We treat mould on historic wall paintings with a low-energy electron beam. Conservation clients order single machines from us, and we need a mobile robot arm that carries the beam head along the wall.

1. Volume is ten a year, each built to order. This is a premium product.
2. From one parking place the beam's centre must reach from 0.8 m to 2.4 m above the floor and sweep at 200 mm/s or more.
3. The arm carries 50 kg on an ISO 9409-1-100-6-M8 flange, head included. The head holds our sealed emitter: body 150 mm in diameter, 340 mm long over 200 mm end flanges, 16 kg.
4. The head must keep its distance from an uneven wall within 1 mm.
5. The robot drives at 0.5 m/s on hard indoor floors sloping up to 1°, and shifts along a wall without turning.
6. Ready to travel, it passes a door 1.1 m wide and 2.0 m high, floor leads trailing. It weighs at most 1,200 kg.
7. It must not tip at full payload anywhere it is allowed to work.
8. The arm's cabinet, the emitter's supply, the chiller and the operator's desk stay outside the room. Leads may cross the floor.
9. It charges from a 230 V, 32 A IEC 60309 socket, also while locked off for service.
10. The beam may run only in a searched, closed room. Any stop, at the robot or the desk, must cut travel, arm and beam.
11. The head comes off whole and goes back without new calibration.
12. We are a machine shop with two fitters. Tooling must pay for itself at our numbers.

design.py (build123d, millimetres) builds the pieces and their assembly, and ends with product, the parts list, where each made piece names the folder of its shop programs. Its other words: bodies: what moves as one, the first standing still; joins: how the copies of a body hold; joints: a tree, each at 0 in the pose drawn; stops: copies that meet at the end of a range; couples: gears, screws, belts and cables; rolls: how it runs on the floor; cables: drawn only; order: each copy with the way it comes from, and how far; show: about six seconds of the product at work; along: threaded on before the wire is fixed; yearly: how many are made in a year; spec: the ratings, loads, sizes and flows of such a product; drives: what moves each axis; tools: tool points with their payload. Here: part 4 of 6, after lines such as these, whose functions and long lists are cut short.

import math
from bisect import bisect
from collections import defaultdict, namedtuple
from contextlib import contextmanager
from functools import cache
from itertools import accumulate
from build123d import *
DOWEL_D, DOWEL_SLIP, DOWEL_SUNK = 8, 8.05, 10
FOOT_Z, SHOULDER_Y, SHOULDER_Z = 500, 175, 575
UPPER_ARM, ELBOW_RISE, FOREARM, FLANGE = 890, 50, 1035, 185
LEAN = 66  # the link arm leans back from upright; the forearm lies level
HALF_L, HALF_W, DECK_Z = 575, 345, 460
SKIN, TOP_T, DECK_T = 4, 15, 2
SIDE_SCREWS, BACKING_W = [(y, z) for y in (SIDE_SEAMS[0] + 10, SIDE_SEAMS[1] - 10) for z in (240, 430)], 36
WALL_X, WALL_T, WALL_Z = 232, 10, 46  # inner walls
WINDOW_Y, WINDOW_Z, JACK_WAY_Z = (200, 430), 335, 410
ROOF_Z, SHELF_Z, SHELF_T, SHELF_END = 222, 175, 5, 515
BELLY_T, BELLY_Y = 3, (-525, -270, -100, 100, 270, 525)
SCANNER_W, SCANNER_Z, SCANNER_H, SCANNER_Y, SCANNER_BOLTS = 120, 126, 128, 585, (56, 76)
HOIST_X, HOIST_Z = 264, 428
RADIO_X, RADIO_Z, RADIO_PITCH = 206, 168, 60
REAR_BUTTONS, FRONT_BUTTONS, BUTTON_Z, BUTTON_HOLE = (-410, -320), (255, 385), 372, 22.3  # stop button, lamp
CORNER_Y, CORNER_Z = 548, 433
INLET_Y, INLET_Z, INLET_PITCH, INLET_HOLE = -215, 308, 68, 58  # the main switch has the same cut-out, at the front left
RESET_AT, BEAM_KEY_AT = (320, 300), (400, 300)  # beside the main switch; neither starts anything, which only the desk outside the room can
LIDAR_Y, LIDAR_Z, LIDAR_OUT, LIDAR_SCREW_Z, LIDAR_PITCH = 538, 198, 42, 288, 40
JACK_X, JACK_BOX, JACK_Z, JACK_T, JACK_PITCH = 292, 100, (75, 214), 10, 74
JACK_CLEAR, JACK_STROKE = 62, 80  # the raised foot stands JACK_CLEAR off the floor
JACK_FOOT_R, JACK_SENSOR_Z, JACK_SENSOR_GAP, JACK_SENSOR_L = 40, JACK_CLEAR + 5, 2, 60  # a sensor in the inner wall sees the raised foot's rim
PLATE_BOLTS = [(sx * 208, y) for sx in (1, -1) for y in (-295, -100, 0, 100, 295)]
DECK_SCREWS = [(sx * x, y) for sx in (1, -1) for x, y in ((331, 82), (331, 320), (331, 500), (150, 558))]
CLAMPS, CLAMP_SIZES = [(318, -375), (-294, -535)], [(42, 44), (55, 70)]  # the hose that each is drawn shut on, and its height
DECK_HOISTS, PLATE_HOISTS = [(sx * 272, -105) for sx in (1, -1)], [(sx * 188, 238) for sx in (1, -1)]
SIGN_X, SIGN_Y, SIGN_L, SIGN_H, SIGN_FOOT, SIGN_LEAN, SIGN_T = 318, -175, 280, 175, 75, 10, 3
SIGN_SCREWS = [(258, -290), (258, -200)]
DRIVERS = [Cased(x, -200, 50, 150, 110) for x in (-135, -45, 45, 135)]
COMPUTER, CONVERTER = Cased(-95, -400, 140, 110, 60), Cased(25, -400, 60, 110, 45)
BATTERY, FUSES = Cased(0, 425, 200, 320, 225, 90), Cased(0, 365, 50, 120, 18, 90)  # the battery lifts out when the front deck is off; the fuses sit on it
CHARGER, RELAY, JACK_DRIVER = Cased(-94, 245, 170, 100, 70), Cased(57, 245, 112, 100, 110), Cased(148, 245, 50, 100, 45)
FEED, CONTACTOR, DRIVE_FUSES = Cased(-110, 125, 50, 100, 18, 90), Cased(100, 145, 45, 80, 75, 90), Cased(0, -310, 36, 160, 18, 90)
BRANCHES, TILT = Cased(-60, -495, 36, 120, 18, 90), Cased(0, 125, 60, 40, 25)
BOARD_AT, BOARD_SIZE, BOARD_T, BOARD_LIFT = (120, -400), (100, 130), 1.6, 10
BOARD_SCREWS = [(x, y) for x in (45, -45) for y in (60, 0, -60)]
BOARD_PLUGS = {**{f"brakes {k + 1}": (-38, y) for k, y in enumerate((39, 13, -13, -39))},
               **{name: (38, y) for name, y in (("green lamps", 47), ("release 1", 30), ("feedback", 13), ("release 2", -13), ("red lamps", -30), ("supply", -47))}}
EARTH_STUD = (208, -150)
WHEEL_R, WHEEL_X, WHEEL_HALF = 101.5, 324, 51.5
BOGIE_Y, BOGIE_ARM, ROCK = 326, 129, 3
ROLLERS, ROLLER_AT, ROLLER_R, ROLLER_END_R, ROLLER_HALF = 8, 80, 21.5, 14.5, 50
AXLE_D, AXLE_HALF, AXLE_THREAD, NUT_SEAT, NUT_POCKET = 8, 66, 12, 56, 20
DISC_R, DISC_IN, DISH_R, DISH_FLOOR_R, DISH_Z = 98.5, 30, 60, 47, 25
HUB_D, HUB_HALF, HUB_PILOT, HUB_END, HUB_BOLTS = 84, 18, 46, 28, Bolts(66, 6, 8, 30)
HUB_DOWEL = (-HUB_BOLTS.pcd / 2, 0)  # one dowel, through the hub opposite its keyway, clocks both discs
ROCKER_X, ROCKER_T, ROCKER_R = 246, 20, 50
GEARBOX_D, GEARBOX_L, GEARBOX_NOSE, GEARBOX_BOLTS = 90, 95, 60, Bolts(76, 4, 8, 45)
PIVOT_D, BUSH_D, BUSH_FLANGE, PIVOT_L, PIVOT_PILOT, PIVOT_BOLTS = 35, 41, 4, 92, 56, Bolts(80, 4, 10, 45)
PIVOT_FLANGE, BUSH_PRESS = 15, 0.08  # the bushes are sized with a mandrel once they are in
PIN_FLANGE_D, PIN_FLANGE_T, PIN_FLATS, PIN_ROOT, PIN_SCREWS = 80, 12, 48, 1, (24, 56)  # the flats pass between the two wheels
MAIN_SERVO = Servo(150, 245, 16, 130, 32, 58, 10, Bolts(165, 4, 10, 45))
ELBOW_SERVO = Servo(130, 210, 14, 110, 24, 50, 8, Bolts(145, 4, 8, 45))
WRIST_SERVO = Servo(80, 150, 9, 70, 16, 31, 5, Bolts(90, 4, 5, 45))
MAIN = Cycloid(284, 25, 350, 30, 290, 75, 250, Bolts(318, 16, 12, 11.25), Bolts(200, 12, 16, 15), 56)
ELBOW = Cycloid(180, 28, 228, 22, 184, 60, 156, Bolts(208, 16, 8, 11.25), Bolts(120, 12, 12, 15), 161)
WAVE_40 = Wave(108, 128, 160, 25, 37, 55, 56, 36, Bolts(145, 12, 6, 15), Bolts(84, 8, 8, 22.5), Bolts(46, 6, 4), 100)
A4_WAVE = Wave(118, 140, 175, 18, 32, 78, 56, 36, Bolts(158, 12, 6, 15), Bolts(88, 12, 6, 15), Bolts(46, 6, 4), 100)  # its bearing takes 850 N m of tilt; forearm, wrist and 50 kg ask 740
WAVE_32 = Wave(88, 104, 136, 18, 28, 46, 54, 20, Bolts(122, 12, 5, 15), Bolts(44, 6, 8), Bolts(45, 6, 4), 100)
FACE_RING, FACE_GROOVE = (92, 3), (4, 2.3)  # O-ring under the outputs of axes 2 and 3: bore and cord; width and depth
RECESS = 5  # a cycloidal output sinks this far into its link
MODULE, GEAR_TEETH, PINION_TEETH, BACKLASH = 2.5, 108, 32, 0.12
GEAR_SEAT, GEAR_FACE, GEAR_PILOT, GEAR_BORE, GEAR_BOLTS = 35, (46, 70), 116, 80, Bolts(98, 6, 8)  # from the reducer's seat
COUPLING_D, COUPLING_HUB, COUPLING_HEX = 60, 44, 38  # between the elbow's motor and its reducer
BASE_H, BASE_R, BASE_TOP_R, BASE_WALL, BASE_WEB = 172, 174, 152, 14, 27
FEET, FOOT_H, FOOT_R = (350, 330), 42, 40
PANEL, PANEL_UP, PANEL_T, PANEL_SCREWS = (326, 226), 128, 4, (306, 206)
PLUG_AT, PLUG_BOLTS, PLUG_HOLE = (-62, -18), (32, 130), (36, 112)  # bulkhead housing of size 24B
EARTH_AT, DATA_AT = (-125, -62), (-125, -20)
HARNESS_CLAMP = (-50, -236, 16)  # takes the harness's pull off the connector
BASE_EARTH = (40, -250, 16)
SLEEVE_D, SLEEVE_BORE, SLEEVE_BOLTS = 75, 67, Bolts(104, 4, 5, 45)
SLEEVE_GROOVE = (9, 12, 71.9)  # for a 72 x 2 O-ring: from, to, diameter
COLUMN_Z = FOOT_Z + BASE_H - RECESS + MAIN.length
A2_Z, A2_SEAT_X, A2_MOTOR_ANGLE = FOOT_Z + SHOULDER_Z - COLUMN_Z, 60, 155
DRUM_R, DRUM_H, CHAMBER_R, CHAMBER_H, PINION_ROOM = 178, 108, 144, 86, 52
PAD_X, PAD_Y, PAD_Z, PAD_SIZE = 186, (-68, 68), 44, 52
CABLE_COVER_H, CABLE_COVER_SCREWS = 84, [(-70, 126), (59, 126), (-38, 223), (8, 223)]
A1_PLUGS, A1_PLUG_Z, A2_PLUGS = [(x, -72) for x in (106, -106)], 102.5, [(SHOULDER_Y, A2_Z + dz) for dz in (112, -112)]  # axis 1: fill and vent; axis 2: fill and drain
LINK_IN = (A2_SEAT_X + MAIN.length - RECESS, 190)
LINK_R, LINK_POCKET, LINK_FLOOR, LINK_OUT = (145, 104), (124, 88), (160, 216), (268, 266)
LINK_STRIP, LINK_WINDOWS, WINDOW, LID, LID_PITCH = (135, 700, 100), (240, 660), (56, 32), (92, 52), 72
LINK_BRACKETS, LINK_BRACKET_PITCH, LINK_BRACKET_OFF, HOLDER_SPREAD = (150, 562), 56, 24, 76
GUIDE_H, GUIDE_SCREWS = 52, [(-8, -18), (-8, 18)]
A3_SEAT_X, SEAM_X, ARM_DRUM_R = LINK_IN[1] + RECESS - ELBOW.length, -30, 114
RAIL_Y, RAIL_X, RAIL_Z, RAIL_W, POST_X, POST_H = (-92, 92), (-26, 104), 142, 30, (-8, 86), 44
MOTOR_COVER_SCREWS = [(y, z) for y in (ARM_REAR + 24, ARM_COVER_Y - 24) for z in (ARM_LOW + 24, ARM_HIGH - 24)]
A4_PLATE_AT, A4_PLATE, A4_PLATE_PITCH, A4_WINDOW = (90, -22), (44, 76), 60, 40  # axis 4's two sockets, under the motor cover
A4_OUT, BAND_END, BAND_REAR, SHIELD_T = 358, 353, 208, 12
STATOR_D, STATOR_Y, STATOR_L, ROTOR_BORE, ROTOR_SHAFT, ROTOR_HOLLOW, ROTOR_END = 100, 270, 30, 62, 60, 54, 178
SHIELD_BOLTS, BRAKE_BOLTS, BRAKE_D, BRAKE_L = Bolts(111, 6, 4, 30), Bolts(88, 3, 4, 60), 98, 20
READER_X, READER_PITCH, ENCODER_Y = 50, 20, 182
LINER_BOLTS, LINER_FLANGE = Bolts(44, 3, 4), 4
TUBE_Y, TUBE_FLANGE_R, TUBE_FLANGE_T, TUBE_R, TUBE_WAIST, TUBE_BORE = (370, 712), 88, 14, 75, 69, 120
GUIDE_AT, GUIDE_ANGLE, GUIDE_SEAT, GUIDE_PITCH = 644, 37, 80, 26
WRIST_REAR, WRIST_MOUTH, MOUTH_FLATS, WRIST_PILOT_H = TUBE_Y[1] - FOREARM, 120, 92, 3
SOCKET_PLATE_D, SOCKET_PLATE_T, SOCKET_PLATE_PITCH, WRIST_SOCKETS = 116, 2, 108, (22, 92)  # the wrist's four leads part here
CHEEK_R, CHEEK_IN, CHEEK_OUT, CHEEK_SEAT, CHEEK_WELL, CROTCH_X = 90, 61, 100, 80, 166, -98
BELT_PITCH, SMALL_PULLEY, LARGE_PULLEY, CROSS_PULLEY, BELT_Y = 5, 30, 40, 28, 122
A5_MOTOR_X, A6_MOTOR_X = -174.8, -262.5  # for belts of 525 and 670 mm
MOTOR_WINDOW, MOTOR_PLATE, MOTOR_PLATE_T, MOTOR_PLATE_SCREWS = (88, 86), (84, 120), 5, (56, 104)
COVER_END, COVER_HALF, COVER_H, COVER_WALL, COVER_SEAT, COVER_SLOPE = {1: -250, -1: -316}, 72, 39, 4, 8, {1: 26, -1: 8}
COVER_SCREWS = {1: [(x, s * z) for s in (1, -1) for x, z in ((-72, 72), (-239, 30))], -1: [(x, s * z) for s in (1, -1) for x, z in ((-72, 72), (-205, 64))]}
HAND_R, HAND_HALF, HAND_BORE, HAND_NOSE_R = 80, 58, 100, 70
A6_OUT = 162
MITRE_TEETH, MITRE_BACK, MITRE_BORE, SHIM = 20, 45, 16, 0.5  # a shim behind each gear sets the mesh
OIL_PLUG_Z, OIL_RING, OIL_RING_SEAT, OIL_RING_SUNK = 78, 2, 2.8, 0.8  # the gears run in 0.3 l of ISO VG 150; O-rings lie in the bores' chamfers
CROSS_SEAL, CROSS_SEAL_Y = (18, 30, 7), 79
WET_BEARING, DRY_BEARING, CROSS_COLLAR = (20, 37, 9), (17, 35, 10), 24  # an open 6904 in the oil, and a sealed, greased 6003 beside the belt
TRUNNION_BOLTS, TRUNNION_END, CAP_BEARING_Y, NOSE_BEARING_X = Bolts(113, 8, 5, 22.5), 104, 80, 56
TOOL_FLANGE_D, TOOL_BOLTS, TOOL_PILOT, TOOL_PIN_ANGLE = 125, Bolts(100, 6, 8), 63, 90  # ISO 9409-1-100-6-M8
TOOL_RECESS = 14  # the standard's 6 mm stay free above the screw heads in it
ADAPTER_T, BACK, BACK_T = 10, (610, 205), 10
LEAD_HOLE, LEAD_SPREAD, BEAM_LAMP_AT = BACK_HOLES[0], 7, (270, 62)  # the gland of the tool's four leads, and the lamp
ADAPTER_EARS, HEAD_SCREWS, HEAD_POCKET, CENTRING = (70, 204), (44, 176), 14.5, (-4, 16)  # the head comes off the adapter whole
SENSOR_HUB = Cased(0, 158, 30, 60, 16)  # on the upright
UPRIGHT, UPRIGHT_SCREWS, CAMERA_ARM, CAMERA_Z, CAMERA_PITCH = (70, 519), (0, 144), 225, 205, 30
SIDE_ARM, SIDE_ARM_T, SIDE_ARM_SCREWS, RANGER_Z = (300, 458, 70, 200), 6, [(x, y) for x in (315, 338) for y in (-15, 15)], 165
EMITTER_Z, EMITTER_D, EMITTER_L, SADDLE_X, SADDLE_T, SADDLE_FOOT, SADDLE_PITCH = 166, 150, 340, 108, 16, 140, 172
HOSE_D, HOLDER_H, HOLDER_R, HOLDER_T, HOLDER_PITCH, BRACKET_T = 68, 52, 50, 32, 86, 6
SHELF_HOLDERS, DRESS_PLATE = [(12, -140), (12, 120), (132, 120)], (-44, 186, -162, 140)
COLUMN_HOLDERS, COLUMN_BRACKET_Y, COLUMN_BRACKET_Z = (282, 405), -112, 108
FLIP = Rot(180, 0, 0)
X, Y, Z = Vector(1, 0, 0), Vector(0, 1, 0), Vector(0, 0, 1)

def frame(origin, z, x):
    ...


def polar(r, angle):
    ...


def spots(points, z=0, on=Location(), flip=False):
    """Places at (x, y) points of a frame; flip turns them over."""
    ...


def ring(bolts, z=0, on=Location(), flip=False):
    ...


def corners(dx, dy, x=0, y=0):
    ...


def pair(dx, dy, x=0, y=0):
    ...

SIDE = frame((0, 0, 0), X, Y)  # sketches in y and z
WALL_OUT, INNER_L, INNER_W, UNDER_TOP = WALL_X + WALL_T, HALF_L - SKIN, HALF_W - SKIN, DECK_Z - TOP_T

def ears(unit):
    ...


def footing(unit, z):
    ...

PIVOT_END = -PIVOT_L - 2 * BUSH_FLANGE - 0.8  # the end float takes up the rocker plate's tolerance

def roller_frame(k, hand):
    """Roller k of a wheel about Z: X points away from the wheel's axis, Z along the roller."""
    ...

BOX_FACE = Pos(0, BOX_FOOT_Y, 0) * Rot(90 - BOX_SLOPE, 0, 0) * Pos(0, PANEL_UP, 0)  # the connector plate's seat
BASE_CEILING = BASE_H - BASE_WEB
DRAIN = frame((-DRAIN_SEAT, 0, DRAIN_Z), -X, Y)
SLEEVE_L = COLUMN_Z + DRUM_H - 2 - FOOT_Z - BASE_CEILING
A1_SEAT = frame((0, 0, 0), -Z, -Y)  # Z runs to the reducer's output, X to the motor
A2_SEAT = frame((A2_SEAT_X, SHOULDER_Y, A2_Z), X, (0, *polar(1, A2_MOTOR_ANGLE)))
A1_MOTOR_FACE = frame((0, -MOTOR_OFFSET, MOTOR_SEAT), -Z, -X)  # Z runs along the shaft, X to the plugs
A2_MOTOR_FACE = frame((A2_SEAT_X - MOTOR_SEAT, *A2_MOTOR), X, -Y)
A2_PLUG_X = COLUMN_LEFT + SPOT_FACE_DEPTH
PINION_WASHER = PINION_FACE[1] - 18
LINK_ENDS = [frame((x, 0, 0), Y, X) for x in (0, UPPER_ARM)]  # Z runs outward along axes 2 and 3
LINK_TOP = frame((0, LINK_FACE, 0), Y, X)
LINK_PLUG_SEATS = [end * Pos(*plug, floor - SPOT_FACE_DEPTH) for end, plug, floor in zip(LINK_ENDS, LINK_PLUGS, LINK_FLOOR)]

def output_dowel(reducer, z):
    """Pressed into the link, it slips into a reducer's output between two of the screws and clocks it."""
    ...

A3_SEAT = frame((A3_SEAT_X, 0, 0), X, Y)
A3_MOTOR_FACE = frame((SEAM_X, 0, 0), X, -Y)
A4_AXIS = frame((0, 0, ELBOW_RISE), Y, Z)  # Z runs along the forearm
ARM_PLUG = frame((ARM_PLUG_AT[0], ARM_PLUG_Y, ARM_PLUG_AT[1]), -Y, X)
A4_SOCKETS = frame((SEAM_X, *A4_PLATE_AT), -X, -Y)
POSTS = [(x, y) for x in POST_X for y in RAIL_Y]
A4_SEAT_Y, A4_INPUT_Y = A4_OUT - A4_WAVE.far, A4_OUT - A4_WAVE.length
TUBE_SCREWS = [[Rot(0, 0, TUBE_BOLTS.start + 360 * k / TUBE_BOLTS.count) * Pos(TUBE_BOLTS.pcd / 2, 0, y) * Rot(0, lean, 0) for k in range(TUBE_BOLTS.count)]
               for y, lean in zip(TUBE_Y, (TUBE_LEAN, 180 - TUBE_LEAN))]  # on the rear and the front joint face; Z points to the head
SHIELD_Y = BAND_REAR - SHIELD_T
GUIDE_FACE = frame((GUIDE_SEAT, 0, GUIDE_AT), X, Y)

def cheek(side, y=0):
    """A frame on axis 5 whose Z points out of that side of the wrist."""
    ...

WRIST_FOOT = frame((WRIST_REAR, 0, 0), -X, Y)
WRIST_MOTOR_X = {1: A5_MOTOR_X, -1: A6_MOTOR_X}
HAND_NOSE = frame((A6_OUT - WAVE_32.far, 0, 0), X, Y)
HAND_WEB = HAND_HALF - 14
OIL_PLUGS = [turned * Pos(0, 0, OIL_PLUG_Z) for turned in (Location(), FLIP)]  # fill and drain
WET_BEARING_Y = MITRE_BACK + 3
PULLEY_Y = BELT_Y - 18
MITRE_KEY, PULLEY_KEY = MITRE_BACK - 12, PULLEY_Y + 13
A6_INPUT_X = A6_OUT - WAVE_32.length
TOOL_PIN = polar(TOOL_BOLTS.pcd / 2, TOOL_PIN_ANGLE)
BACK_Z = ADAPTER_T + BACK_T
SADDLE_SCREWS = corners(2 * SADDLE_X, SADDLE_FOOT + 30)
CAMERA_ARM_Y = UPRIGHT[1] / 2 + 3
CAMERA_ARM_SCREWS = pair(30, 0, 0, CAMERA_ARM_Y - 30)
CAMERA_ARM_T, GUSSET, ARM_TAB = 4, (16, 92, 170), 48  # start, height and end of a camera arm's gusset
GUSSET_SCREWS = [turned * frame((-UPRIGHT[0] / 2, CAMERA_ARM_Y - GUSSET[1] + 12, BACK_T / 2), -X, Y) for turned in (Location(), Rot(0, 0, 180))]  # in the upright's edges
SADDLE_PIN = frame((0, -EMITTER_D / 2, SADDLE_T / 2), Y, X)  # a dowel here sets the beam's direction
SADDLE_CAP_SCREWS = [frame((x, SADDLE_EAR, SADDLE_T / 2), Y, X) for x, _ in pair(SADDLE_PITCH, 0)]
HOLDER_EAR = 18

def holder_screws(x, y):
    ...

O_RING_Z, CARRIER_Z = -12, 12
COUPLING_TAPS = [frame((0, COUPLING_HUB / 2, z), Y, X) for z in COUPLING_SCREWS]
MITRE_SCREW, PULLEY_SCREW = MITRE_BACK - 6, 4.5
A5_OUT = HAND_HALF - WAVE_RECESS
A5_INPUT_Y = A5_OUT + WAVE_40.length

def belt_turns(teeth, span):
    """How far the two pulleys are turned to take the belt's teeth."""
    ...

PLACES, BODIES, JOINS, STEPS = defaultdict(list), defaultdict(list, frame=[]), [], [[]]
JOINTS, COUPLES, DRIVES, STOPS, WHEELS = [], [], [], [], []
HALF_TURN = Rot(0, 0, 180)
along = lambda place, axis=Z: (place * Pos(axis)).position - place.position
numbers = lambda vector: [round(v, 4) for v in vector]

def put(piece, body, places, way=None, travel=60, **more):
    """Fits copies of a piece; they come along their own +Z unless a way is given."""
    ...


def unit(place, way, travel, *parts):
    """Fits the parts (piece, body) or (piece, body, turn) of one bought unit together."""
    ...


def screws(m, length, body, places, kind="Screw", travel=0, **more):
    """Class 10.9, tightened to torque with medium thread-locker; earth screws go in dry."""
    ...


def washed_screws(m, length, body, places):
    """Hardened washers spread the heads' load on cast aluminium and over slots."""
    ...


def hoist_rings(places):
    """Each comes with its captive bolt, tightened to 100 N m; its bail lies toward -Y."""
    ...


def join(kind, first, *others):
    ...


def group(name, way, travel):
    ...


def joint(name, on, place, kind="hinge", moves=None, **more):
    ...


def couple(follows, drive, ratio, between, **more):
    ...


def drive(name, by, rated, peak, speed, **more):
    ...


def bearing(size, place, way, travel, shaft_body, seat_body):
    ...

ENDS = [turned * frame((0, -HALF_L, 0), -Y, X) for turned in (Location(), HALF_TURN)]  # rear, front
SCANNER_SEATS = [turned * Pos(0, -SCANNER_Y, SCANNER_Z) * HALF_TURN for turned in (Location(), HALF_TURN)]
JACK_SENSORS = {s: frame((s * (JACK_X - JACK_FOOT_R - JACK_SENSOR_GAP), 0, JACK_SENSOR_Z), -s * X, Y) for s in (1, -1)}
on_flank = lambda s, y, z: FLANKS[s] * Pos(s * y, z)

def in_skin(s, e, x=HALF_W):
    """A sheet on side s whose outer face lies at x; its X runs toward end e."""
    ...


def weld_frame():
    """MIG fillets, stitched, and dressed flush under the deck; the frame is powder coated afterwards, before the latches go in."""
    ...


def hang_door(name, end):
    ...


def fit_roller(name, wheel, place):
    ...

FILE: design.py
def build_wheel(wheel, hub, hand):
    """The second disc floats on its pilot and the dowel until the rollers are in; the axles' nuts are tightened last."""
    piece, rollers = "Right-hand disc" if hand > 0 else "Left-hand disc", [hub * roller_frame(k, hand) for k in range(ROLLERS)]
    join("press", put("Hub", wheel, hub), put("Hub dowel", wheel, hub * Pos(*HUB_DOWEL, -DISH_Z)))
    put(piece, wheel, hub * FLIP)
    screws(8, 20, wheel, ring(HUB_BOLTS, DISH_Z, hub * FLIP))
    put(piece, wheel, hub)
    tyres = [fit_roller(f"{wheel} roller {k + 1}", wheel, place) for k, place in enumerate(rollers)]
    screws(8, 20, wheel, ring(HUB_BOLTS, DISH_Z, hub))
    for place in rollers:
        for end in (place, place * FLIP):
            put("Axle nut", wheel, end * Pos(0, 0, NUT_SEAT), travel=12)
    return tyres


def fit_bogie(name, s, y):
    """A rocker with two gearmotors and their wheels; the rollers on top point to the platform's middle."""
    at = lambda x, dy=0: frame((s * x, y + dy, WHEEL_R), s * X, s * Y)
    out, hand, motors = s * X, -s * int(math.copysign(1, y)), []
    with group(name + " housing", -out, 30):
        housing = put("Pivot housing", "frame", at(WALL_OUT))
        join("press", housing, put("Bush", "frame", at(WALL_OUT)), put("Bush", "frame", at(WALL_OUT - PIVOT_L) * FLIP))
    screws(10, 25, "frame", ring(PIVOT_BOLTS, -WALL_T - PIVOT_FLANGE, at(WALL_OUT), True), travel=PIVOT_L + 10, then=[Z * -200])
    with group(name, -Z, 200):
        put("Rocker", name, at(ROCKER_X))
        for dy in (-BOGIE_ARM, BOGIE_ARM):
            wheel, axle = f"wheel {len(WHEELS) + len(motors) + 1}", at(ROCKER_X, dy) * Rot(0, 0, 90)
            motors.append((wheel, dy, unit(axle, -out, 130, ("Gearmotor case", name), ("Gearmotor output", wheel, 180))))
            screws(8, 35, name, ring(GEARBOX_BOLTS, ROCKER_T, axle))
    put("Pivot pin", name, at(ROCKER_X), travel=220)
    screws(8, 30, name, spots(corners(*PIN_SCREWS), ROCKER_T + PIN_FLANGE_T, at(ROCKER_X)))
    put("End washer", name, at(ROCKER_X + PIVOT_END) * FLIP, travel=10)
    screws(10, 20, name, at(ROCKER_X + PIVOT_END - 5) * FLIP)
    joint(name, "frame", at(ROCKER_X), range=[-ROCK, ROCK], holds_by="load")  # the floor sets its angle
    for wheel, dy, parts in motors:
        hub = at(WHEEL_X, dy) * Rot(0, 0, -90)
        with group(wheel, out, 110):
            tyres = build_wheel(wheel, hub, hand)
        put("End washer", wheel, hub * Pos(0, 0, HUB_END), travel=10)
        screws(10, 25, wheel, hub * Pos(0, 0, HUB_END + 5))
        joint(wheel, name, frame(hub.position, -X, Y))
        drive(wheel, parts, 57, 114, 318)
        WHEELS.append([wheel, *tyres])
        STOPS.append({"joint": name, "at": math.copysign(ROCK, s * dy), "between": [parts[0], f"Inner wall-{1 + (s > 0)}"]})


def side_nut(piece, place, travel):
    """Behind the skin; it comes down through the top plate and the inner wall's nearest window."""
    place = place * Pos(0, 0, -SKIN) * FLIP
    free = place.position + along(place) * travel
    window = Vector(free.X, math.copysign(min(WINDOW_Y, key=lambda y: abs(y - abs(free.Y))), free.Y), WINDOW_Z)
    put(piece, "frame", place, travel=travel, then=[window - free, X * (0.3 * free.X - free.X), Z * 200])


def panel_nut(place, panel, body="frame"):
    put("Panel nut", body, place * Pos(0, 0, -panel) * FLIP, travel=45)


def fit_control(piece, head, name, place, kind, span):
    parts = unit(place, along(place), 60, (piece, "frame"), (head, name))
    joint(name, "frame", place * FLIP, kind, range=[0, span], holds_by=parts)


def fit_side_cover(s, e):
    """Its controls are fitted on the bench."""
    piece = "Side plate" if e == s else "Inlet side plate" if s > 0 else "Switch side plate"
    lamp, buttons = ("Red lamp", FRONT_BUTTONS) if e == s else ("Green lamp", REAR_BUTTONS)
    nutted, inlet, count = [on_flank(s, s * y, BUTTON_Z) for y in buttons], on_flank(s, s * INLET_Y, INLET_Z), len(PLACES["Stop button"]) + 1
    with group(f"side cover {count}", s * X, 70):
        put(piece, "frame", in_skin(s, e), s * X)
        fit_control("Stop button", "Stop button head", f"stop button {count}", nutted[0], "slide", 5)
        put(lamp, "frame", nutted[1])
        if piece == "Inlet side plate":
            unit(inlet, X, 60, ("Mains inlet", "frame"), ("Mains plug", "frame"))
        if piece == "Switch side plate":
            nutted += [on_flank(s, *at) for at in (RESET_AT, BEAM_KEY_AT)]
            fit_control("Main switch", "Main switch handle", "main switch", inlet, "hinge", 90)
            fit_control("Reset button", "Reset button head", "reset button", nutted[2], "slide", 3)
            fit_control("Beam key switch", "Beam key", "beam key", nutted[3], "hinge", 90)
        if piece != "Side plate":
            screws(4, 12, "frame", spots(corners(INLET_PITCH, INLET_PITCH), 8, inlet))
        for place in nutted:
            panel_nut(place, SKIN)
    screws(4, 8, "frame", [on_flank(s, e * y, z) for y, z in SIDE_SCREWS], "Button screw")


def fit_outside():
    for s in (1, -1):
        for e in (-s, s):
            put("Corner sensor", "frame", on_flank(s, e * CORNER_Y, CORNER_Z))
            side_nut("Sensor nut", on_flank(s, e * CORNER_Y, CORNER_Z), 40)
            fit_side_cover(s, e)
        bracket = frame((s * HALF_W, -s * LIDAR_Y, LIDAR_Z), -s * Y, s * X)
        lidar = bracket * frame((LIDAR_OUT, SKIN, 0), Y, X)
        put("Grommet", "frame", on_flank(s, -s * LIDAR_Y, LIDAR_SCREW_Z + 35), travel=12)
        put("Large grommet", "frame", frame((s * WALL_OUT, 0, JACK_WAY_Z), s * X, Y), travel=20)
        put("Lidar bracket", "frame", bracket, s * X)
        screws(4, 8, "frame", spots(pair(LIDAR_PITCH, 0), SKIN, on_flank(s, -s * LIDAR_Y, LIDAR_SCREW_Z)), "Button screw")
        put("Lidar", "frame", lidar, s * X)
        screws(4, 10, "frame", spots(pair(0, LIDAR_PITCH), -SKIN, lidar, True))
        jack, name = Pos(s * JACK_X, 0, JACK_Z[1] + JACK_T), "right jack" if s > 0 else "left jack"
        parts = unit(jack, Z, 420, ("Jack body", "frame"), ("Jack ram", name))
        screws(8, 20, "frame", spots(corners(JACK_PITCH, JACK_PITCH), 12, jack))
        put("Jack foot", name, Pos(s * JACK_X, 0, JACK_CLEAR), -Z, 30)
        screws(8, 25, name, Pos(s * JACK_X, 0, JACK_CLEAR + 9) * FLIP)
        put("Jack sensor", "frame", JACK_SENSORS[s], travel=30, then=[Z * -200])
        put("Sensor nut", "frame", frame((s * WALL_X, 0, JACK_SENSOR_Z), -s * X, Y), travel=JACK_SENSOR_L, then=[Z * -200])
        joint(name, "frame", jack * FLIP, "slide", range=[0, JACK_STROKE])  # a steady, not a lift: its load switch stops it at 0.5 kN, wherever the foot finds the floor
        drive(name, parts, 6000, 8000, 10)
        radio = ENDS[0] * Pos(s * RADIO_X, RADIO_Z)
        put("Radio", "frame", radio)
        screws(4, 10, "frame", spots(pair(0, RADIO_PITCH), -SKIN, radio, True), travel=36, then=[Z * -220])
    put("Aerial", "frame", ENDS[0] * frame((-RADIO_X, RADIO_Z + 51, 13), Y, X), travel=15)
    for end, scanner in zip(ENDS, SCANNER_SEATS):
        put("Scanner", "frame", scanner * Pos(0, 0, SKIN), along(end), 120)
        screws(5, 12, "frame", spots(corners(*SCANNER_BOLTS), 0, scanner, True))
        hoist_rings(spots(pair(2 * HOIST_X, 0, 0, HOIST_Z), 0, end))


SHELF_TOP = SHELF_Z + SHELF_T
ELECTRICS = {"Wheel driver": DRIVERS, "Computer": [COMPUTER], "Converter": [CONVERTER], "Battery": [BATTERY], "Charger": [CHARGER], "Contactor": [CONTACTOR], "Safety relay": [RELAY], "Jack driver": [JACK_DRIVER],
             "Feed block": [FEED], "Drive fuses": [DRIVE_FUSES], "Branch fuses": [BRANCHES], "Tilt sensor": [TILT]}


def fit_cases(piece, units, z):
    put(piece, "frame", [footing(u, z) for u in units], travel=300)
    screws(5, 8, "frame", [place for u in units for place in spots(ears(u), 3, footing(u, z))])


def fit_earth(place, **way):
    put("Lock washer", "frame", place, **way)
    put("Earth lug", "frame", place * Pos(0, 0, 0.6), **way)
    screws(5, 8, "frame", place * Pos(0, 0, 1.4), **way)


def fit_electrics():
    for piece, units in ELECTRICS.items():
        fit_cases(piece, units, SHELF_TOP)
    fit_cases("Fuse block", [FUSES], SHELF_TOP + BATTERY.height)
    fit_earth(Pos(*EARTH_STUD, SHELF_TOP), travel=140, then=[X * -75, Z * 200])
    holes = [(BOARD_AT[0] + x, BOARD_AT[1] + y) for x, y in BOARD_SCREWS]
    put("Standoff", "frame", spots(holes, SHELF_TOP), travel=10)
    put("Brake board", "frame", Pos(*BOARD_AT, SHELF_TOP + BOARD_LIFT), travel=300)
    screws(3, 6, "frame", spots(holes, SHELF_TOP + BOARD_LIFT + BOARD_T))


DECK_TOP = DECK_Z + DECK_T
CLAMP_PLACES = [Pos(*at, DECK_TOP) * Rot(0, 0, angle) for at, angle in zip(CLAMPS, (-15, 60))]


def close_platform():
    put("Belly pan", "frame", Pos(0, 0, WALL_Z - BELLY_T), -Z, 30)
    screws(5, 12, "frame", spots([(s * (WALL_X + WALL_T / 2), y) for s in (1, -1) for y in BELLY_Y], WALL_Z - BELLY_T, flip=True), "Button screw")
    put("Rear deck", "frame", Pos(0, 0, DECK_Z))
    put("Front deck", "frame", Pos(0, 0, DECK_Z))
    screws(5, 12, "frame", spots([(x, s * y) for s in (1, -1) for x, y in DECK_SCREWS], DECK_TOP), "Button screw")
    put("Mounting plate", "frame", Pos(0, 0, DECK_Z))
    screws(12, 40, "frame", spots(PLATE_BOLTS, FOOT_Z - 13))
    for piece, place in zip(("Hose clamp", "Tether clamp"), CLAMP_PLACES):
        put(piece, "frame", place, travel=20)
    hoist_rings([Pos(x, y, DECK_TOP) for x, y in DECK_HOISTS] + [Pos(x, y, FOOT_Z) * HALF_TURN for x, y in PLATE_HOISTS])
    put("Sign", "frame", frame((SIGN_X, SIGN_Y, DECK_TOP), -Y, X), X, 120)
    screws(5, 12, "frame", spots(SIGN_SCREWS, DECK_TOP + SIGN_T), "Button screw")


BASE, COLUMN = Pos(0, 0, FOOT_Z), Pos(0, 0, COLUMN_Z)
LINK = frame((0, SHOULDER_Y, FOOT_Z + SHOULDER_Z), (0, *polar(1, LEAN)), (0, *polar(1, 90 + LEAN)))
ARM = Pos((LINK * Pos(UPPER_ARM, 0)).position)
A4 = ARM * A4_AXIS
TUBE = A4 * Rot(0, 0, -GUIDE_ANGLE)
WRIST = ARM * frame((0, FOREARM, ELBOW_RISE), X, Y)  # axis 5 stands upright
TOOL = WRIST * frame((FLANGE, 0, 0), X, -Z)
CONNECTORS = BASE * BOX_FACE
INSERT = BASE * Pos(HARNESS_CLAMP) * frame((0, 0, CLAMP_SIZES[1][1]), -Y, X)


def gear_main_axis(name, reducer, motor, case_body, output_body, pose=0):
    """Servo, pinion, centre gear and hollow cycloidal reducer."""
    way = along(reducer)
    with group(name + " reducer", way, 90):
        case, output, shaft = unit(reducer, way, 10, ("Main reducer case", case_body), ("Main reducer output", output_body, pose), ("Main reducer input", name + " input"))
        put("Main reducer O-ring", case_body, reducer * Pos(0, 0, O_RING_Z), -way, 20)
        gear = put("Centre gear", name + " input", reducer * FLIP)
        screws(8, 40, name + " input", ring(GEAR_BOLTS, GEAR_FACE[1] - 12, reducer * FLIP))
    screws(12, 50, case_body, ring(MAIN.case_bolts, MAIN.flange, reducer))
    turned = math.degrees(math.atan2(-along(motor, Y).dot(along(reducer, X)), -along(motor, X).dot(along(reducer, X)))) + 180 / PINION_TEETH
    with group(name + " motor", -way, 130):
        by = unit(motor, -way, 10, ("Main motor case", case_body), ("Main motor rotor", name + " rotor", turned))
        put("Main motor O-ring", case_body, motor * Pos(0, 0, 3.4), way, 70)
        pinion = put("Pinion", name + " rotor", motor * Rot(0, 0, turned))
        put("End washer", name + " rotor", motor * Pos(0, 0, PINION_WASHER), travel=25)
        screws(10, 65, name + " rotor", motor * Pos(0, 0, PINION_WASHER + 5))
    screws(10, 30, case_body, ring(MAIN_SERVO.bolts, -MAIN_SERVO.flange, motor, True))
    joint(name + " input", case_body, reducer)
    joint(name + " rotor", case_body, motor)
    couple(name + " input", name, MAIN.ratio, [shaft, output], unit=True)
    couple(name + " rotor", name + " input", -GEAR_TEETH / PINION_TEETH, [pinion, gear])
    return by

def build_shoulder():
    put("Column", "column", COLUMN)
    join("press", "Column-1", put("Shaft seal", "column", COLUMN * Pos(0, 0, CHAMBER_H), -Z, 100))
    drive("A1", gear_main_axis("A1", COLUMN * A1_SEAT, COLUMN * A1_MOTOR_FACE, "column", "frame"), 3500, 7000, 180)
    drive("A2", gear_main_axis("A2", COLUMN * A2_SEAT, COLUMN * A2_MOTOR_FACE, "column", "link arm", 90 + LEAN - A2_MOTOR_ANGLE), 3500, 7000, 175)
    for places in (spots(A1_PLUGS, A1_PLUG_Z, COLUMN), spots(A2_PLUGS, A2_PLUG_X, COLUMN * SIDE, True)):
        put("Grease plug", "column", places, travel=12)
    with group("base", -Z, 60):
        put("Base", "frame", BASE)
        put("Base O-ring", "frame", BASE * Pos(0, 0, BASE_H - RECESS - FACE_GROOVE[1] / 2), travel=15)
        put("Grease plug", "frame", BASE * DRAIN, travel=20)
    screws(16, 45, "frame", ring(MAIN.output_bolts, BASE_CEILING, BASE, True))
    with group("cable sleeve", -Z, 360):
        put("Cable sleeve", "frame", BASE * Pos(0, 0, BASE_CEILING))
        put("Sleeve O-ring", "frame", BASE * Pos(0, 0, BASE_CEILING + sum(SLEEVE_GROOVE[:2]) / 2), travel=SLEEVE_L)
    screws(5, 16, "frame", ring(SLEEVE_BOLTS, BASE_CEILING - 6, BASE, True))
    join("clamp", put("Tether clamp", "frame", BASE * Pos(HARNESS_CLAMP), travel=45, then=[Y * -200]), put("Harness insert", "frame", INSERT, travel=150))
    fit_earth(BASE * Pos(BASE_EARTH), travel=60, then=[Y * -200])
    with group("connector plate", along(CONNECTORS), 40):
        put("Connector plate", "frame", CONNECTORS)
        unit(CONNECTORS * Pos(*PLUG_AT, PANEL_T), along(CONNECTORS), 40, ("Arm socket", "frame"), ("Arm plug", "frame"))
        screws(4, 10, "frame", spots(corners(*PLUG_BOLTS, *PLUG_AT), PANEL_T + 5, CONNECTORS))
        gland, data = spots([EARTH_AT, DATA_AT], PANEL_T, CONNECTORS)
        put("Cable gland", "frame", gland)
        unit(data, along(CONNECTORS), 40, ("Data socket", "frame"), ("Data plug", "frame"))
        for place in (gland, data):
            panel_nut(place, PANEL_T)
    screws(5, 12, "frame", spots(corners(*PANEL_SCREWS), PANEL_T, CONNECTORS), "Button screw")
    put("Cable cover", "column", COLUMN * SIDE * Pos(0, 0, A2_SEAT_X))
    screws(4, 14, "column", spots(CABLE_COVER_SCREWS, A2_SEAT_X + 6, COLUMN * SIDE))
    joint("A1", "frame", COLUMN * A1_SEAT, moves="column", range=[-185, 185])


def fit_coupling(piece, set_screw, way):
    place = ARM * A3_MOTOR_FACE * HALF_TURN
    put(piece, "A3 rotor", place, way, 75)
    put("Set screw", "A3 rotor", place * set_screw * Pos(0, 0, (ELBOW_SERVO.shaft - COUPLING_HUB) / 2 + 8 - 0.01), travel=14)


def build_elbow():
    a2_output = COLUMN * A2_SEAT
    with group("link arm", X, 60):
        link = put("Link arm", "link arm", LINK)
        dowels = [LINK * end * output_dowel(gear, inner + RECESS - DOWEL_SUNK) for end, inner, gear in zip(LINK_ENDS, LINK_IN, (MAIN, ELBOW))]
        join("press", link, *put("Dowel", "link arm", dowels, -X, 25))  # on the bench, with an anvil under each pocket's floor
        put("Output O-ring", "link arm", [LINK * end * Pos(0, 0, inner + RECESS + FACE_GROOVE[1] / 2) for end, inner in zip(LINK_ENDS, LINK_IN)], -X, 15)
    washed_screws(16, 55, "link arm", ring(MAIN.output_bolts, LINK_FLOOR[0], LINK * LINK_ENDS[0]))
    reducer, motor = ARM * A3_SEAT, ARM * A3_MOTOR_FACE
    with group("elbow", -X, 30):
        put("Arm housing", "arm", ARM)
        with group("elbow reducer", X, 180):
            case, output, shaft = unit(reducer, X, 10, ("Elbow reducer case", "arm"), ("Elbow reducer output", "link arm", 90 + LEAN), ("Elbow reducer input", "A3 rotor"))
            put("Elbow reducer O-ring", "arm", reducer * Pos(0, 0, O_RING_Z), -X, 170)
            fit_coupling("Coupling bellows", COUPLING_TAPS[1], -X)
        screws(8, 35, "arm", ring(ELBOW.case_bolts, ELBOW.flange, reducer))
        with group("elbow motor", -X, 70):
            by = unit(motor, -X, 10, ("Elbow motor case", "arm"), ("Elbow motor rotor", "A3 rotor", 180))
            fit_coupling("Coupling hub", COUPLING_TAPS[0], X)
        screws(8, 30, "arm", ring(ELBOW_SERVO.bolts, -ELBOW_SERVO.flange, motor, True))
    washed_screws(12, 45, "link arm", ring(ELBOW.output_bolts, LINK_FLOOR[1], LINK * LINK_ENDS[1]))
    put("Harness guide", "link arm", LINK * LINK_ENDS[1] * Pos(0, 0, LINK_FLOOR[1]))
    screws(5, 16, "link arm", spots(GUIDE_SCREWS, LINK_FLOOR[1] + 8, LINK * LINK_ENDS[1]), travel=70)
    put("Grease plug", "link arm", [LINK * place for place in LINK_PLUG_SEATS], travel=12)
    put("Grease plug", "arm", ARM * ARM_PLUG, travel=25)
    for x in LINK_WINDOWS:
        put("Link lid", "link arm", LINK * LINK_TOP * Pos(x, 0))
        screws(4, 8, "link arm", spots(pair(0, LID_PITCH, x), 3, LINK * LINK_TOP), "Button screw")
    joint("A2", "column", a2_output * FLIP, moves="link arm", range=[LEAN + 90 - 175, LEAN + 90 + 60])
    joint("A3", "link arm", reducer * FLIP, moves="arm", range=[-120 - LEAN - 90, 165 - LEAN - 90])
    joint("A3 rotor", "arm", reducer)
    couple("A3 rotor", "A3", ELBOW.ratio, [shaft, output], unit=True)
    drive("A3", by, 1600, 4000, 175)


def screw_tube(end):
    for place in TUBE_SCREWS[end]:
        washed_screws(8, 30, "forearm", [A4 * place * Pos(0, 0, TUBE_FLANGE_T)])


def fit_sockets(piece, body, plate, sockets, m, length, holes):
    with group(piece.lower(), along(plate), 40):
        put(piece, body, plate)
        put("Wrist socket", body, spots(sockets, 0, plate), -along(plate), 20)
        put("Sensor nut", body, spots(sockets, SOCKET_PLATE_T, plate), travel=20)
    screws(m, length, body, spots(holes, SOCKET_PLATE_T, plate))
    put("Wrist plug", body, spots(sockets, 0, plate), travel=15)


def plug_axis_4():
    """The drive's flying leads get their plugs on the bench, go ahead of it into the nose, and meet the harness beside the elbow motor."""
    fit_sockets("Elbow socket plate", "arm", ARM * A4_SOCKETS, pair(0, WRIST_SOCKETS[0]), 5, 12, pair(0, A4_PLATE_PITCH))
    put("Motor cover", "arm", ARM, -X, 240)
    screws(5, 20, "arm", spots(MOTOR_COVER_SCREWS, SEAM_X - 8, ARM * SIDE, True))


def build_forearm():
    at = lambda y: A4 * Pos(0, 0, y)
    with group("axis 4 drive", Y, 90):
        band = put("Band", "arm", A4)
        with group("axis 4 reducer", Y, 185):
            case, output, wave = unit(at(A4_OUT) * FLIP, Y, 10, ("Axis 4 reducer case", "arm"), ("Axis 4 reducer output", "forearm"), ("Axis 4 reducer input", "A4 rotor"))
            shaft = put("Rotor shaft", "A4 rotor", A4, -Y)
            screws(4, 12, "A4 rotor", ring(A4_WAVE.input_bolts, A4_INPUT_Y - 6, A4, True))
        by = unit(at(STATOR_Y - STATOR_L), -Y, 110, ("Axis 4 stator", "arm"), ("Axis 4 rotor", "A4 rotor"))
        with group("end shield", -Y, 60):
            shield = put("End shield", "arm", A4)
            inner, outer = bearing("6812", at(SHIELD_Y + 3), Y, 20, "A4 rotor", "arm")
            brake, lining = unit(at(BAND_REAR + 2), Y, 20, ("Brake body", "arm"), ("Brake disc", "A4 rotor"))
            screws(4, 25, "arm", ring(BRAKE_BOLTS, BAND_REAR + BRAKE_L - 3, A4))
        screws(4, 20, "arm", ring(SHIELD_BOLTS, SHIELD_Y, A4, True))
        encoder = put("Encoder ring", "A4 rotor", at(ENCODER_Y), -Y, 20)
        put("Encoder reader", "arm", at(SHIELD_Y) * FLIP)
        screws(3, 16, "arm", spots(pair(0, READER_PITCH, READER_X), SHIELD_Y - 12, A4, True))
        join("glue", band, by[0])
        join("glue", shaft, by[1], lining, encoder)
        join("press", shaft, inner)
        join("press", shield, outer)
    screws(6, 110, "arm", ring(A4_WAVE.case_bolts, A4_OUT - A4_WAVE.near, A4))
    plug_axis_4()
    put("Forearm flange", "forearm", A4)
    screws(6, 25, "forearm", ring(A4_WAVE.output_bolts, TUBE_Y[0] + 3, A4))
    put("Wrist sleeve", "forearm", A4, travel=210)
    screws(4, 12, "forearm", ring(LINER_BOLTS, TUBE_Y[0] + 3 + LINER_FLANGE, A4))
    put("Forearm tube", "forearm", TUBE)
    screw_tube(0)
    joint("A4", "arm", at(A4_OUT), moves="forearm", range=[-270, 90])
    joint("A4 rotor", "arm", at(A4_OUT))
    couple("A4 rotor", "A4", -A4_WAVE.ratio, [wave, output], unit=True)
    drive("A4", by, 265, 568, 250)


def keyed(piece, body, shaft, key_z, hub, screw_z, way):
    """A key, the wheel that it drives, and the set screw that keeps the wheel in place."""
    if key_z:
        put("Key", body, shaft * frame((MITRE_BORE / 2 - 3, 0, key_z), X, Z), travel=8)
    wheel = put(piece, body, hub, way, 35)
    put("Set screw", body, hub * frame((0, MITRE_BORE / 2 + 8 - 0.01, screw_z), Y, X), travel=14)
    return wheel


def fit_wrist_motor(name, side, turned):
    """The belt slides onto the driven pulley from its open side, the motor's pulley slides into the belt, and the plate's slots tension it."""
    face = WRIST * cheek(side, CHEEK_OUT) * Pos(WRIST_MOTOR_X[side], 0)
    way = along(face)
    with group(name + " motor", way, 170):
        by = unit(face, way, 10, ("Wrist motor case", "forearm"), ("Wrist motor rotor", name + " rotor", turned))
        put("Motor plate", "forearm", face)
        screws(5, 14, "forearm", ring(WRIST_SERVO.bolts, -WRIST_SERVO.flange, face, True))
    washed_screws(5, 14, "forearm", spots(corners(*MOTOR_PLATE_SCREWS), MOTOR_PLATE_T, face))
    put(name + " belt", "forearm", WRIST * cheek(side, BELT_Y) * HALF_TURN, travel=30)
    pulley = keyed("Small pulley", name + " rotor", face, 0, face * Pos(0, 0, PULLEY_Y - CHEEK_OUT) * Rot(0, 0, turned), PULLEY_SCREW, way)
    joint(name + " rotor", "forearm", face)
    return by, pulley


def fit_wrist_sockets():
    """The motors' flying leads end in these; the harness is drawn out of the tube and plugged on before the wrist is offered up."""
    fit_sockets("Socket plate", "forearm", WRIST * WRIST_FOOT * Pos(0, 0, WRIST_PILOT_H), corners(*WRIST_SOCKETS), 4, 10, pair(SOCKET_PLATE_PITCH, 0))


def build_wrist():
    top, under = WRIST * cheek(1), WRIST * cheek(-1)
    up, nose = along(top), WRIST * frame((0, 0, 0), X, Y)
    a5_turns, a6_turns = belt_turns(LARGE_PULLEY, -A5_MOTOR_X), belt_turns(CROSS_PULLEY, -A6_MOTOR_X)
    put("Wrist housing", "forearm", WRIST)
    put("Wrist body", "hand", WRIST, Y, 180)
    case, a5_output, a5_input = unit(top * Pos(0, 0, A5_OUT), up, 70, ("Wrist reducer case", "forearm"), ("Wrist reducer output", "hand"), ("Wrist reducer input", "A5 input", a5_turns[0]))
    screws(6, 30, "forearm", ring(WAVE_40.case_bolts, A5_OUT + WAVE_40.far, top))
    put("Bonded seal", "hand", ring(WAVE_40.output_bolts, HAND_WEB, top, True), travel=180)
    screws(8, 25, "hand", ring(WAVE_40.output_bolts, HAND_WEB - 1, top, True), travel=180)
    large = put("Large pulley", "A5 input", top * Pos(0, 0, A5_INPUT_Y) * Rot(0, 0, a5_turns[0]))
    screws(4, 12, "A5 input", ring(WAVE_40.input_bolts, A5_INPUT_Y + 6, top * Rot(0, 0, a5_turns[0])))
    with group("trunnion", -up, 110):
        trunnion = put("Trunnion", "hand", under)
        put("Trunnion O-ring", "hand", under * Pos(0, 0, HAND_HALF - OIL_RING_SUNK), up, 20)
        join("press", trunnion, put("Cross shaft seal", "hand", under * Pos(0, 0, CROSS_SEAL_Y), up, 45))
        with group("cross shaft", up, 100):
            shaft = put("Cross shaft", "cross shaft", under)
            rings = [bearing("6904", under * Pos(0, 0, WET_BEARING_Y), -up, 100, "cross shaft", "hand")]
            put("Shim", "cross shaft", under * Pos(0, 0, MITRE_BACK), up, 30)
            cross_gear = keyed("Mitre gear", "cross shaft", under, MITRE_KEY, under, MITRE_SCREW, up)
        rings.append(bearing("6003", under * Pos(0, 0, TRUNNION_END - DRY_BEARING[2]), -up, 45, "cross shaft", "hand"))
        for inner, outer in rings:
            join("press", shaft, inner)
            join("press", trunnion, outer)
    screws(5, 16, "hand", ring(TRUNNION_BOLTS, HAND_HALF + 7, under))
    join("press", trunnion, bearing("6010", under * Pos(0, 0, CAP_BEARING_Y), -up, 40, "hand", "forearm")[0])
    put("Bearing cap", "forearm", under)
    screws(6, 30, "forearm", ring(WAVE_40.case_bolts, CHEEK_SEAT + 12, under))
    cross_pulley = keyed("Cross pulley", "cross shaft", under, PULLEY_KEY, under * Pos(0, 0, PULLEY_Y), PULLEY_SCREW, -up)
    mitre = nose * Rot(0, 0, 180 / MITRE_TEETH)
    with group("axis 6 reducer", Y, 130):
        case, a6_output, a6_input = unit(nose * Pos(0, 0, A6_OUT) * FLIP, Y, 10, ("Flange reducer case", "hand"), ("Flange reducer output", "tool", 90), ("Flange reducer input", "A6 input", -180 / MITRE_TEETH))
        put("Mitre shaft O-ring", "A6 input", mitre * Pos(0, 0, A6_INPUT_X - FACE_GROOVE[1] / 2), -Y, 15)
        shaft = put("Mitre shaft", "A6 input", mitre, -Y)
        screws(4, 12, "A6 input", ring(WAVE_32.input_bolts, A6_INPUT_X - 6, mitre, True))
        put("Nose O-ring", "hand", WRIST * HAND_NOSE * Pos(0, 0, -OIL_RING_SUNK), -Y, 120)
        join("press", shaft, bearing("6206", nose * Pos(0, 0, NOSE_BEARING_X), -Y, 55, "A6 input", "hand")[0])
        put("Shim", "A6 input", mitre * Pos(0, 0, MITRE_BACK), -Y, 30)
        nose_gear = keyed("Left-hand mitre gear", "A6 input", mitre, MITRE_KEY, mitre, MITRE_SCREW, -Y)
    screws(5, 20, "hand", ring(WAVE_32.case_bolts, A6_OUT - WAVE_32.near, nose))
    for plug in OIL_PLUGS:
        put("Oil plug", "hand", WRIST * plug, travel=15)
    with group("tool flange", Y, 60):
        join("press", put("Tool flange", "tool", TOOL), put("Long dowel", "tool", TOOL * Pos(*TOOL_PIN, -DOWEL_SUNK), travel=35))
    screws(8, 20, "tool", ring(WAVE_32.output_bolts, -TOOL_RECESS, TOOL))
    a5_motor, a5_pulley = fit_wrist_motor("A5", 1, a5_turns[1])
    a6_motor, a6_pulley = fit_wrist_motor("A6", -1, a6_turns[1])
    fit_wrist_sockets()
    for name, side, face in (("A5", 1, top), ("A6", -1, under)):
        put(name + " cover", "forearm", face * Pos(0, 0, CHEEK_OUT))
        screws(4, 16, "forearm", spots(COVER_SCREWS[side], CHEEK_OUT + COVER_SEAT, face), travel=50)
    joint("A5", "forearm", top, moves="hand", range=[-125, 125])
    joint("A5 input", "forearm", top)
    joint("A6", "hand", nose, moves="tool", range=[-350, 350])
    joint("A6 input", "hand", nose)
    joint("cross shaft", "hand", under)
    couple("A5 input", "A5", -WAVE_40.ratio, [a5_input, a5_output], unit=True)
    couple("A5 rotor", "A5 input", None, [a5_pulley, large], belt="A5 belt-1")
    couple("A6 input", "A6", -WAVE_32.ratio, [a6_input, a6_output], unit=True)
    couple("cross shaft", "A6 input", -1, [cross_gear, nose_gear])
    couple("A6 rotor", "cross shaft", None, [a6_pulley, cross_pulley], belt="A6 belt-1")
    drive("A5", a5_motor, 265, 568, 250)
    drive("A6", a6_motor, 137, 333, 360, **{"with": "A5"})


CAMERA_ARMS = [TOOL * turned * frame((0, CAMERA_ARM_Y, BACK_Z + BACK_T), -Y, X) for turned in (Location(), HALF_TURN)]
CAMERAS = [arm * Pos(0, CAMERA_Z - BACK_Z - BACK_T, CAMERA_ARM_T) for arm in CAMERA_ARMS]
SIDE_ARMS = [TOOL * turned * frame((0, 0, BACK_Z), -Y, X) for turned in (Location(), HALF_TURN)]
RANGERS = [arm * frame((SIDE_ARM[1] - SIDE_ARM_T, RANGER_Z, 0), -X, Z) for arm in SIDE_ARMS]


BEAM_LAMP = TOOL * Pos(*BEAM_LAMP_AT, ADAPTER_T) * FLIP


def build_head():
    saddles = [TOOL * frame((x + SADDLE_T / 2, 0, EMITTER_Z), -X, -Y) for x in (SADDLE_X, -SADDLE_X)]
    hub = TOOL * footing(SENSOR_HUB, BACK_Z + BACK_T)
    put("Back plate", "tool", TOOL * Pos(0, 0, ADAPTER_T))
    put("Tool gland", "tool", TOOL * Pos(*LEAD_HOLE, ADAPTER_T) * FLIP, travel=25)
    put("Gland nut", "tool", TOOL * Pos(*LEAD_HOLE, BACK_Z), travel=15)
    put("Beam lamp", "tool", BEAM_LAMP)
    panel_nut(BEAM_LAMP, BACK_T, "tool")
    join("press", put("Saddle", "tool", saddles, Y)[0], put("Dowel", "tool", saddles[0] * SADDLE_PIN * Pos(0, 0, -DOWEL_SUNK), travel=25))
    screws(8, 25, "tool", spots(SADDLE_SCREWS, ADAPTER_T, TOOL, True))
    put("Upright", "tool", TOOL * Pos(0, 0, BACK_Z))
    screws(6, 20, "tool", spots(pair(*UPRIGHT_SCREWS), BACK_Z + BACK_T, TOOL))
    put("Sensor hub", "tool", hub)
    screws(5, 12, "tool", spots(ears(SENSOR_HUB), 3, hub))
    for arm, camera, gusset in zip(CAMERA_ARMS, CAMERAS, GUSSET_SCREWS):
        put("Camera arm", "tool", arm, Y)
        screws(6, 14, "tool", [arm * frame((x, CAMERA_ARM_T, CAMERA_ARM_Y - y), Y, X) for x, y in CAMERA_ARM_SCREWS])
        screws(4, 12, "tool", TOOL * Pos(0, 0, BACK_Z) * gusset * Pos(0, 0, CAMERA_ARM_T))
        put("Camera", "tool", camera, Y)
        screws(4, 10, "tool", spots(pair(CAMERA_PITCH, 0), -CAMERA_ARM_T, camera, True))
    for arm, ranger in zip(SIDE_ARMS, RANGERS):
        put("Side arm", "tool", arm, Y)
        screws(6, 25, "tool", [arm * frame((x, -BACK_T, z), -Y, X) for x, z in SIDE_ARM_SCREWS])
        put("Nut M6", "tool", [arm * frame((x, SIDE_ARM_T, z), Y, X) for x, z in SIDE_ARM_SCREWS], travel=15)
        put("Distance sensor", "tool", ranger)
        screws(4, 12, "tool", spots(pair(CAMERA_PITCH, 0), -SIDE_ARM_T, ranger, True))
    emitter = put("Emitter", "tool", TOOL * frame((0, 0, EMITTER_Z), X, Y), Y, 120)
    for saddle in saddles:
        join("clamp", put("Saddle cap", "tool", saddle, Y, 100), emitter)
        screws(6, 60, "tool", [saddle * place for place in SADDLE_CAP_SCREWS])


def fit_tool():
    """Ring and dowel locate the head, so that it keeps its calibration when it is taken off."""
    with group("adapter", Y, 40):
        join("press", put("Tool adapter", "tool", TOOL), put("Centring ring", "tool", TOOL, travel=25))
    screws(8, 20, "tool", ring(TOOL_BOLTS, ADAPTER_T, TOOL))
    with group("treatment head", Y, 40):
        build_head()
    screws(8, 30, "tool", spots(corners(*HEAD_SCREWS), BACK_Z + BACK_T, TOOL))


LINK_BRACKET_PLACES = [LINK * LINK_TOP * Pos(x + LINK_BRACKET_OFF, 0) * Rot(0, 0, 90) for x in LINK_BRACKETS]
DRESS_TOP = RAIL_Z + POST_H + BRACKET_T
COLUMN_HOLDER_PLACES = [COLUMN * Pos(COLUMN_HOLDERS[0], COLUMN_BRACKET_Y, COLUMN_BRACKET_Z), COLUMN * Pos(COLUMN_HOLDERS[1], COLUMN_BRACKET_Y, COLUMN_BRACKET_Z - BRACKET_T) * FLIP]


def fit_holders(body, places):
    put("Holder base", body, places)
    put("Holder cap", body, places)
    screws(5, 75, body, [screw for place in places for screw in spots(holder_screws(0, 0), HOLDER_H + HOLDER_EAR, place)])


def fit_dress_pack():
    with group("column bracket", X, 200):
        put("Column bracket", "column", COLUMN)
        for place in COLUMN_HOLDER_PLACES:
            fit_holders("column", [place])
    screws(12, 20, "column", spots([(y, PAD_Z) for y in PAD_Y], PAD_X + BRACKET_T, COLUMN * SIDE))
    for bracket in LINK_BRACKET_PLACES:
        put("Link bracket", "link arm", bracket)
        screws(8, 16, "link arm", spots(pair(LINK_BRACKET_PITCH, 0, 0, LINK_BRACKET_OFF), BRACKET_T, bracket))
        fit_holders("link arm", spots(pair(2 * HOLDER_SPREAD, 0), BRACKET_T, bracket))
    put("Post", "arm", spots(POSTS, RAIL_Z, ARM))
    put("Dress plate", "arm", ARM * Pos(0, 0, RAIL_Z + POST_H))
    screws(8, 60, "arm", spots(POSTS, DRESS_TOP, ARM))
    fit_holders("arm", spots(SHELF_HOLDERS, DRESS_TOP, ARM))
    put("Guide ring", "forearm", TUBE * GUIDE_FACE)
    screws(5, 14, "forearm", spots(pair(GUIDE_PITCH, 0), 6, TUBE * GUIDE_FACE), travel=45, then=[Y * -40])


weld_frame()
hang_door("rear door", ENDS[0])
hang_door("front door", ENDS[1])
for s, side in ((1, "right"), (-1, "left")):
    for y, end in ((-BOGIE_Y, "rear"), (BOGIE_Y, "front")):
        fit_bogie(f"{end} {side} rocker", s, y)
fit_outside()
fit_electrics()
close_platform()
with group("arm", Z, 100):
    build_shoulder()
    build_elbow()
    build_forearm()
    with group("wrist", Y, 80):
        build_wrist()
    screw_tube(1)
for s in (1, -1):
    screws(20, 80, "frame", spots(pair(0, FEET[1], s * FEET[0] / 2), FOOT_H, BASE), travel=200, then=[X * s * 350])
fit_tool()
fit_dress_pack()

# ---------------------------------------------------------------- cables

CABLES = []
TRUNK_USED = {1: 0, -1: 0}
RELAY_FREE = [(dy, dx) for dy in range(-32, 33, 16) for dx in range(-40, 41, 16)]
BATTERY_REAR = BATTERY.y - BATTERY.length / 2


def on(body, *points, at=Location()):
    return [(body, (at * Pos(*p)).position) for p in points]


def lay(d, marks, finish="black rubber"):
    CABLES.append({"d": d, "finish": finish, "through": [[body, numbers(p), numbers(way.normalized())] for body, p, way in marks]})


def curved(points):
    """A free curve through (body, point), or (body, point, direction) where a holder guides it."""
    legs = [(b[1] - a[1]).normalized() for a, b in zip(points, points[1:])]
    return [(p[0], p[1], p[2] if len(p) > 2 else a + b) for p, a, b in zip(points, legs[:1] + legs, legs + legs[-1:])]


def cornered(points, radius):
    """Straight runs between (body, point), with each corner rounded."""
    legs = [b[1] - a[1] for a, b in zip(points, points[1:])]
    need = [0, *(radius * math.tan(math.radians(a.get_angle(b)) / 2) for a, b in zip(legs, legs[1:])), 0]
    room = [min(1, (leg.length - 1) / (a + b + 1e-6)) for leg, a, b in zip(legs, need, need[1:])]
    marks = [(*points[0], legs[0])]
    for k, (body, p) in enumerate(points[1:-1]):
        back = need[k + 1] * min(room[k:k + 2])
        marks += [(body, p + leg.normalized() * (s * back), leg) for s, leg in ((-1, legs[k]), (1, legs[k + 1]))] if back > 1 else [(body, p, legs[k])]
    return marks + [(*points[-1], legs[-1])]


def hose(d, points, finish="black rubber"):
    lay(d, curved(points), finish)


def wire(d, points, radius=0, finish="black rubber"):
    lay(d, cornered(points, radius or 5 * d), finish)


def strand(head, bundle, r, angle, tail, radius):
    """One cable that joins a bundle, keeps its place in it and leaves it again."""
    before = bundle[0][2].normalized()
    off, marks = (Plane((0, 0, 0), z_dir=before, x_dir=before.cross(Z)).location * Pos(*polar(r, angle))).position, []
    for body, p, way in bundle:
        way = way.normalized()
        off -= (before + way) * (off.dot(way) / (1 + before.dot(way)))
        marks.append((body, p + off, way))
        before = way
    return cornered(head + [m[:2] for m in marks[:2]], radius) + marks[2:-2] + cornered([m[:2] for m in marks[-2:]] + tail, radius)


def terminal(unit, dy=0, dx=0):
    top = SHELF_TOP + unit.height + 12
    return on("frame", (unit.x + dx, unit.y + dy, top), (unit.x + dx, unit.y + dy, max(top + 36, 370 + dy / 4)))


def relay_terminal():
    """The next free one of the safety relay's."""
    return terminal(RELAY, *RELAY_FREE.pop(0))


def board_plug(name):
    x, y = BOARD_AT[0] + BOARD_PLUGS[name][0], BOARD_AT[1] + BOARD_PLUGS[name][1]
    return on("frame", (x, y, SHELF_TOP + BOARD_LIFT + BOARD_T), (x, y, 330))


def connect(d, a, b, side=1, finish="black rubber"):
    """From one end's points to the other's, through the bulkheads and past the battery where they lie in different bays."""
    rear, front = sorted((a, b), key=lambda end: end[-1][1].Y)
    trunk = []
    if rear[-1][1].Y < 0 < front[-1][1].Y:
        TRUNK_USED[side] += 1
        x, z = side * 13 * (TRUNK_USED[side] % 2), 376 - 11 * (TRUNK_USED[side] // 2)
        trunk = on("frame", (x + side * 104, -100, z), (x + side * 104, min(100, front[-1][1].Y - 45), z), *([(x + side * 196, 290, z)] if front[-1][1].Y > BATTERY_REAR else []))
    elif 0 < rear[-1][1].Y < BATTERY_REAR < front[-1][1].Y:
        trunk = on("frame", (side * 196, 305, 380))
    wire(d, rear + trunk + front[::-1], finish=finish)

def from_flank(s, y, z, depth, *before):
    """From the back of a part in the side plate, through the inner wall's nearest window."""
    window = math.copysign(min(WINDOW_Y, key=lambda w: abs(w - abs(y))), y)
    y_in, z_in = window + max(-55, min(55, y - window)), WINDOW_Z + max(-35, min(35, z - WINDOW_Z))
    return [*before, *on("frame", (s * (HALF_W - depth), y, z), (s * 274, y, z), *([(s * 258, y_in, z_in)] if abs(y - y_in) > 20 else []), (s * 196, y_in, z_in))]


def wire_power():
    """Battery and charger meet in the fuse block; every load lies behind the main switch."""
    lid = SHELF_TOP + BATTERY.height
    fused = lambda x: on("frame", (x, FUSES.y - FUSES.length / 2, lid + 10), (x, BATTERY_REAR - 30, lid + 10))
    pole = lambda dy, x, dz=0: on("frame", (45 - HALF_W, dy - INLET_Y, INLET_Z + dz), (x, dy - INLET_Y, INLET_Z + dz))
    for x, finish in ((-40, "red rubber"), (40, "black rubber")):
        wire(10, on("frame", (x, BATTERY.y - 8, lid + 7), (x, FUSES.y + FUSES.length / 2, lid + 7)), finish=finish)
    wire(10, on("frame", (HALF_W - 30, INLET_Y, INLET_Z), (200, INLET_Y, INLET_Z), (190, -118, 280), (115, -80, 245), (115, 85, 245), (0, 110, 330)) + terminal(CHARGER, -25)[::-1], finish="orange rubber")
    wire(4, on("frame", (HALF_W - 30, INLET_Y - 14, INLET_Z), (EARTH_STUD[0], INLET_Y - 14, INLET_Z), (EARTH_STUD[0], INLET_Y - 14, SHELF_TOP + 3), (EARTH_STUD[0], EARTH_STUD[1] - 20, SHELF_TOP + 3)), finish="green and yellow rubber")
    connect(9, terminal(CHARGER), fused(-45), finish="orange rubber")
    wire(10, pole(12, -202) + on("frame", (-202, FUSES.y + 13, lid + 11), (-FUSES.width / 2, FUSES.y + 13, lid + 11)), 32, "red rubber")
    wire(10, pole(-12, -202) + on("frame", (FEED.x - 32, FEED.y + 8, INLET_Z)) + terminal(FEED, 8, -32)[:1], 32, "red rubber")
    connect(5, pole(0, -150, 16), relay_terminal(), finish="yellow rubber")
    connect(10, terminal(FEED, 8, 30), fused(10))
    connect(9, terminal(FEED, -8, -7), terminal(CONVERTER, 30), -1, "grey rubber")
    connect(10, terminal(FEED, 8), terminal(CONTACTOR, 0, -22), finish="red rubber")
    connect(10, terminal(CONTACTOR, 0, 22), terminal(DRIVE_FUSES, 0, 62), finish="red rubber")
    connect(10, terminal(FEED, -8, 6), terminal(DRIVE_FUSES, 0, -62), -1)
    for driver in DRIVERS:
        connect(10, terminal(DRIVE_FUSES, 0, driver.x * 0.3), terminal(driver, -12), finish="grey rubber")
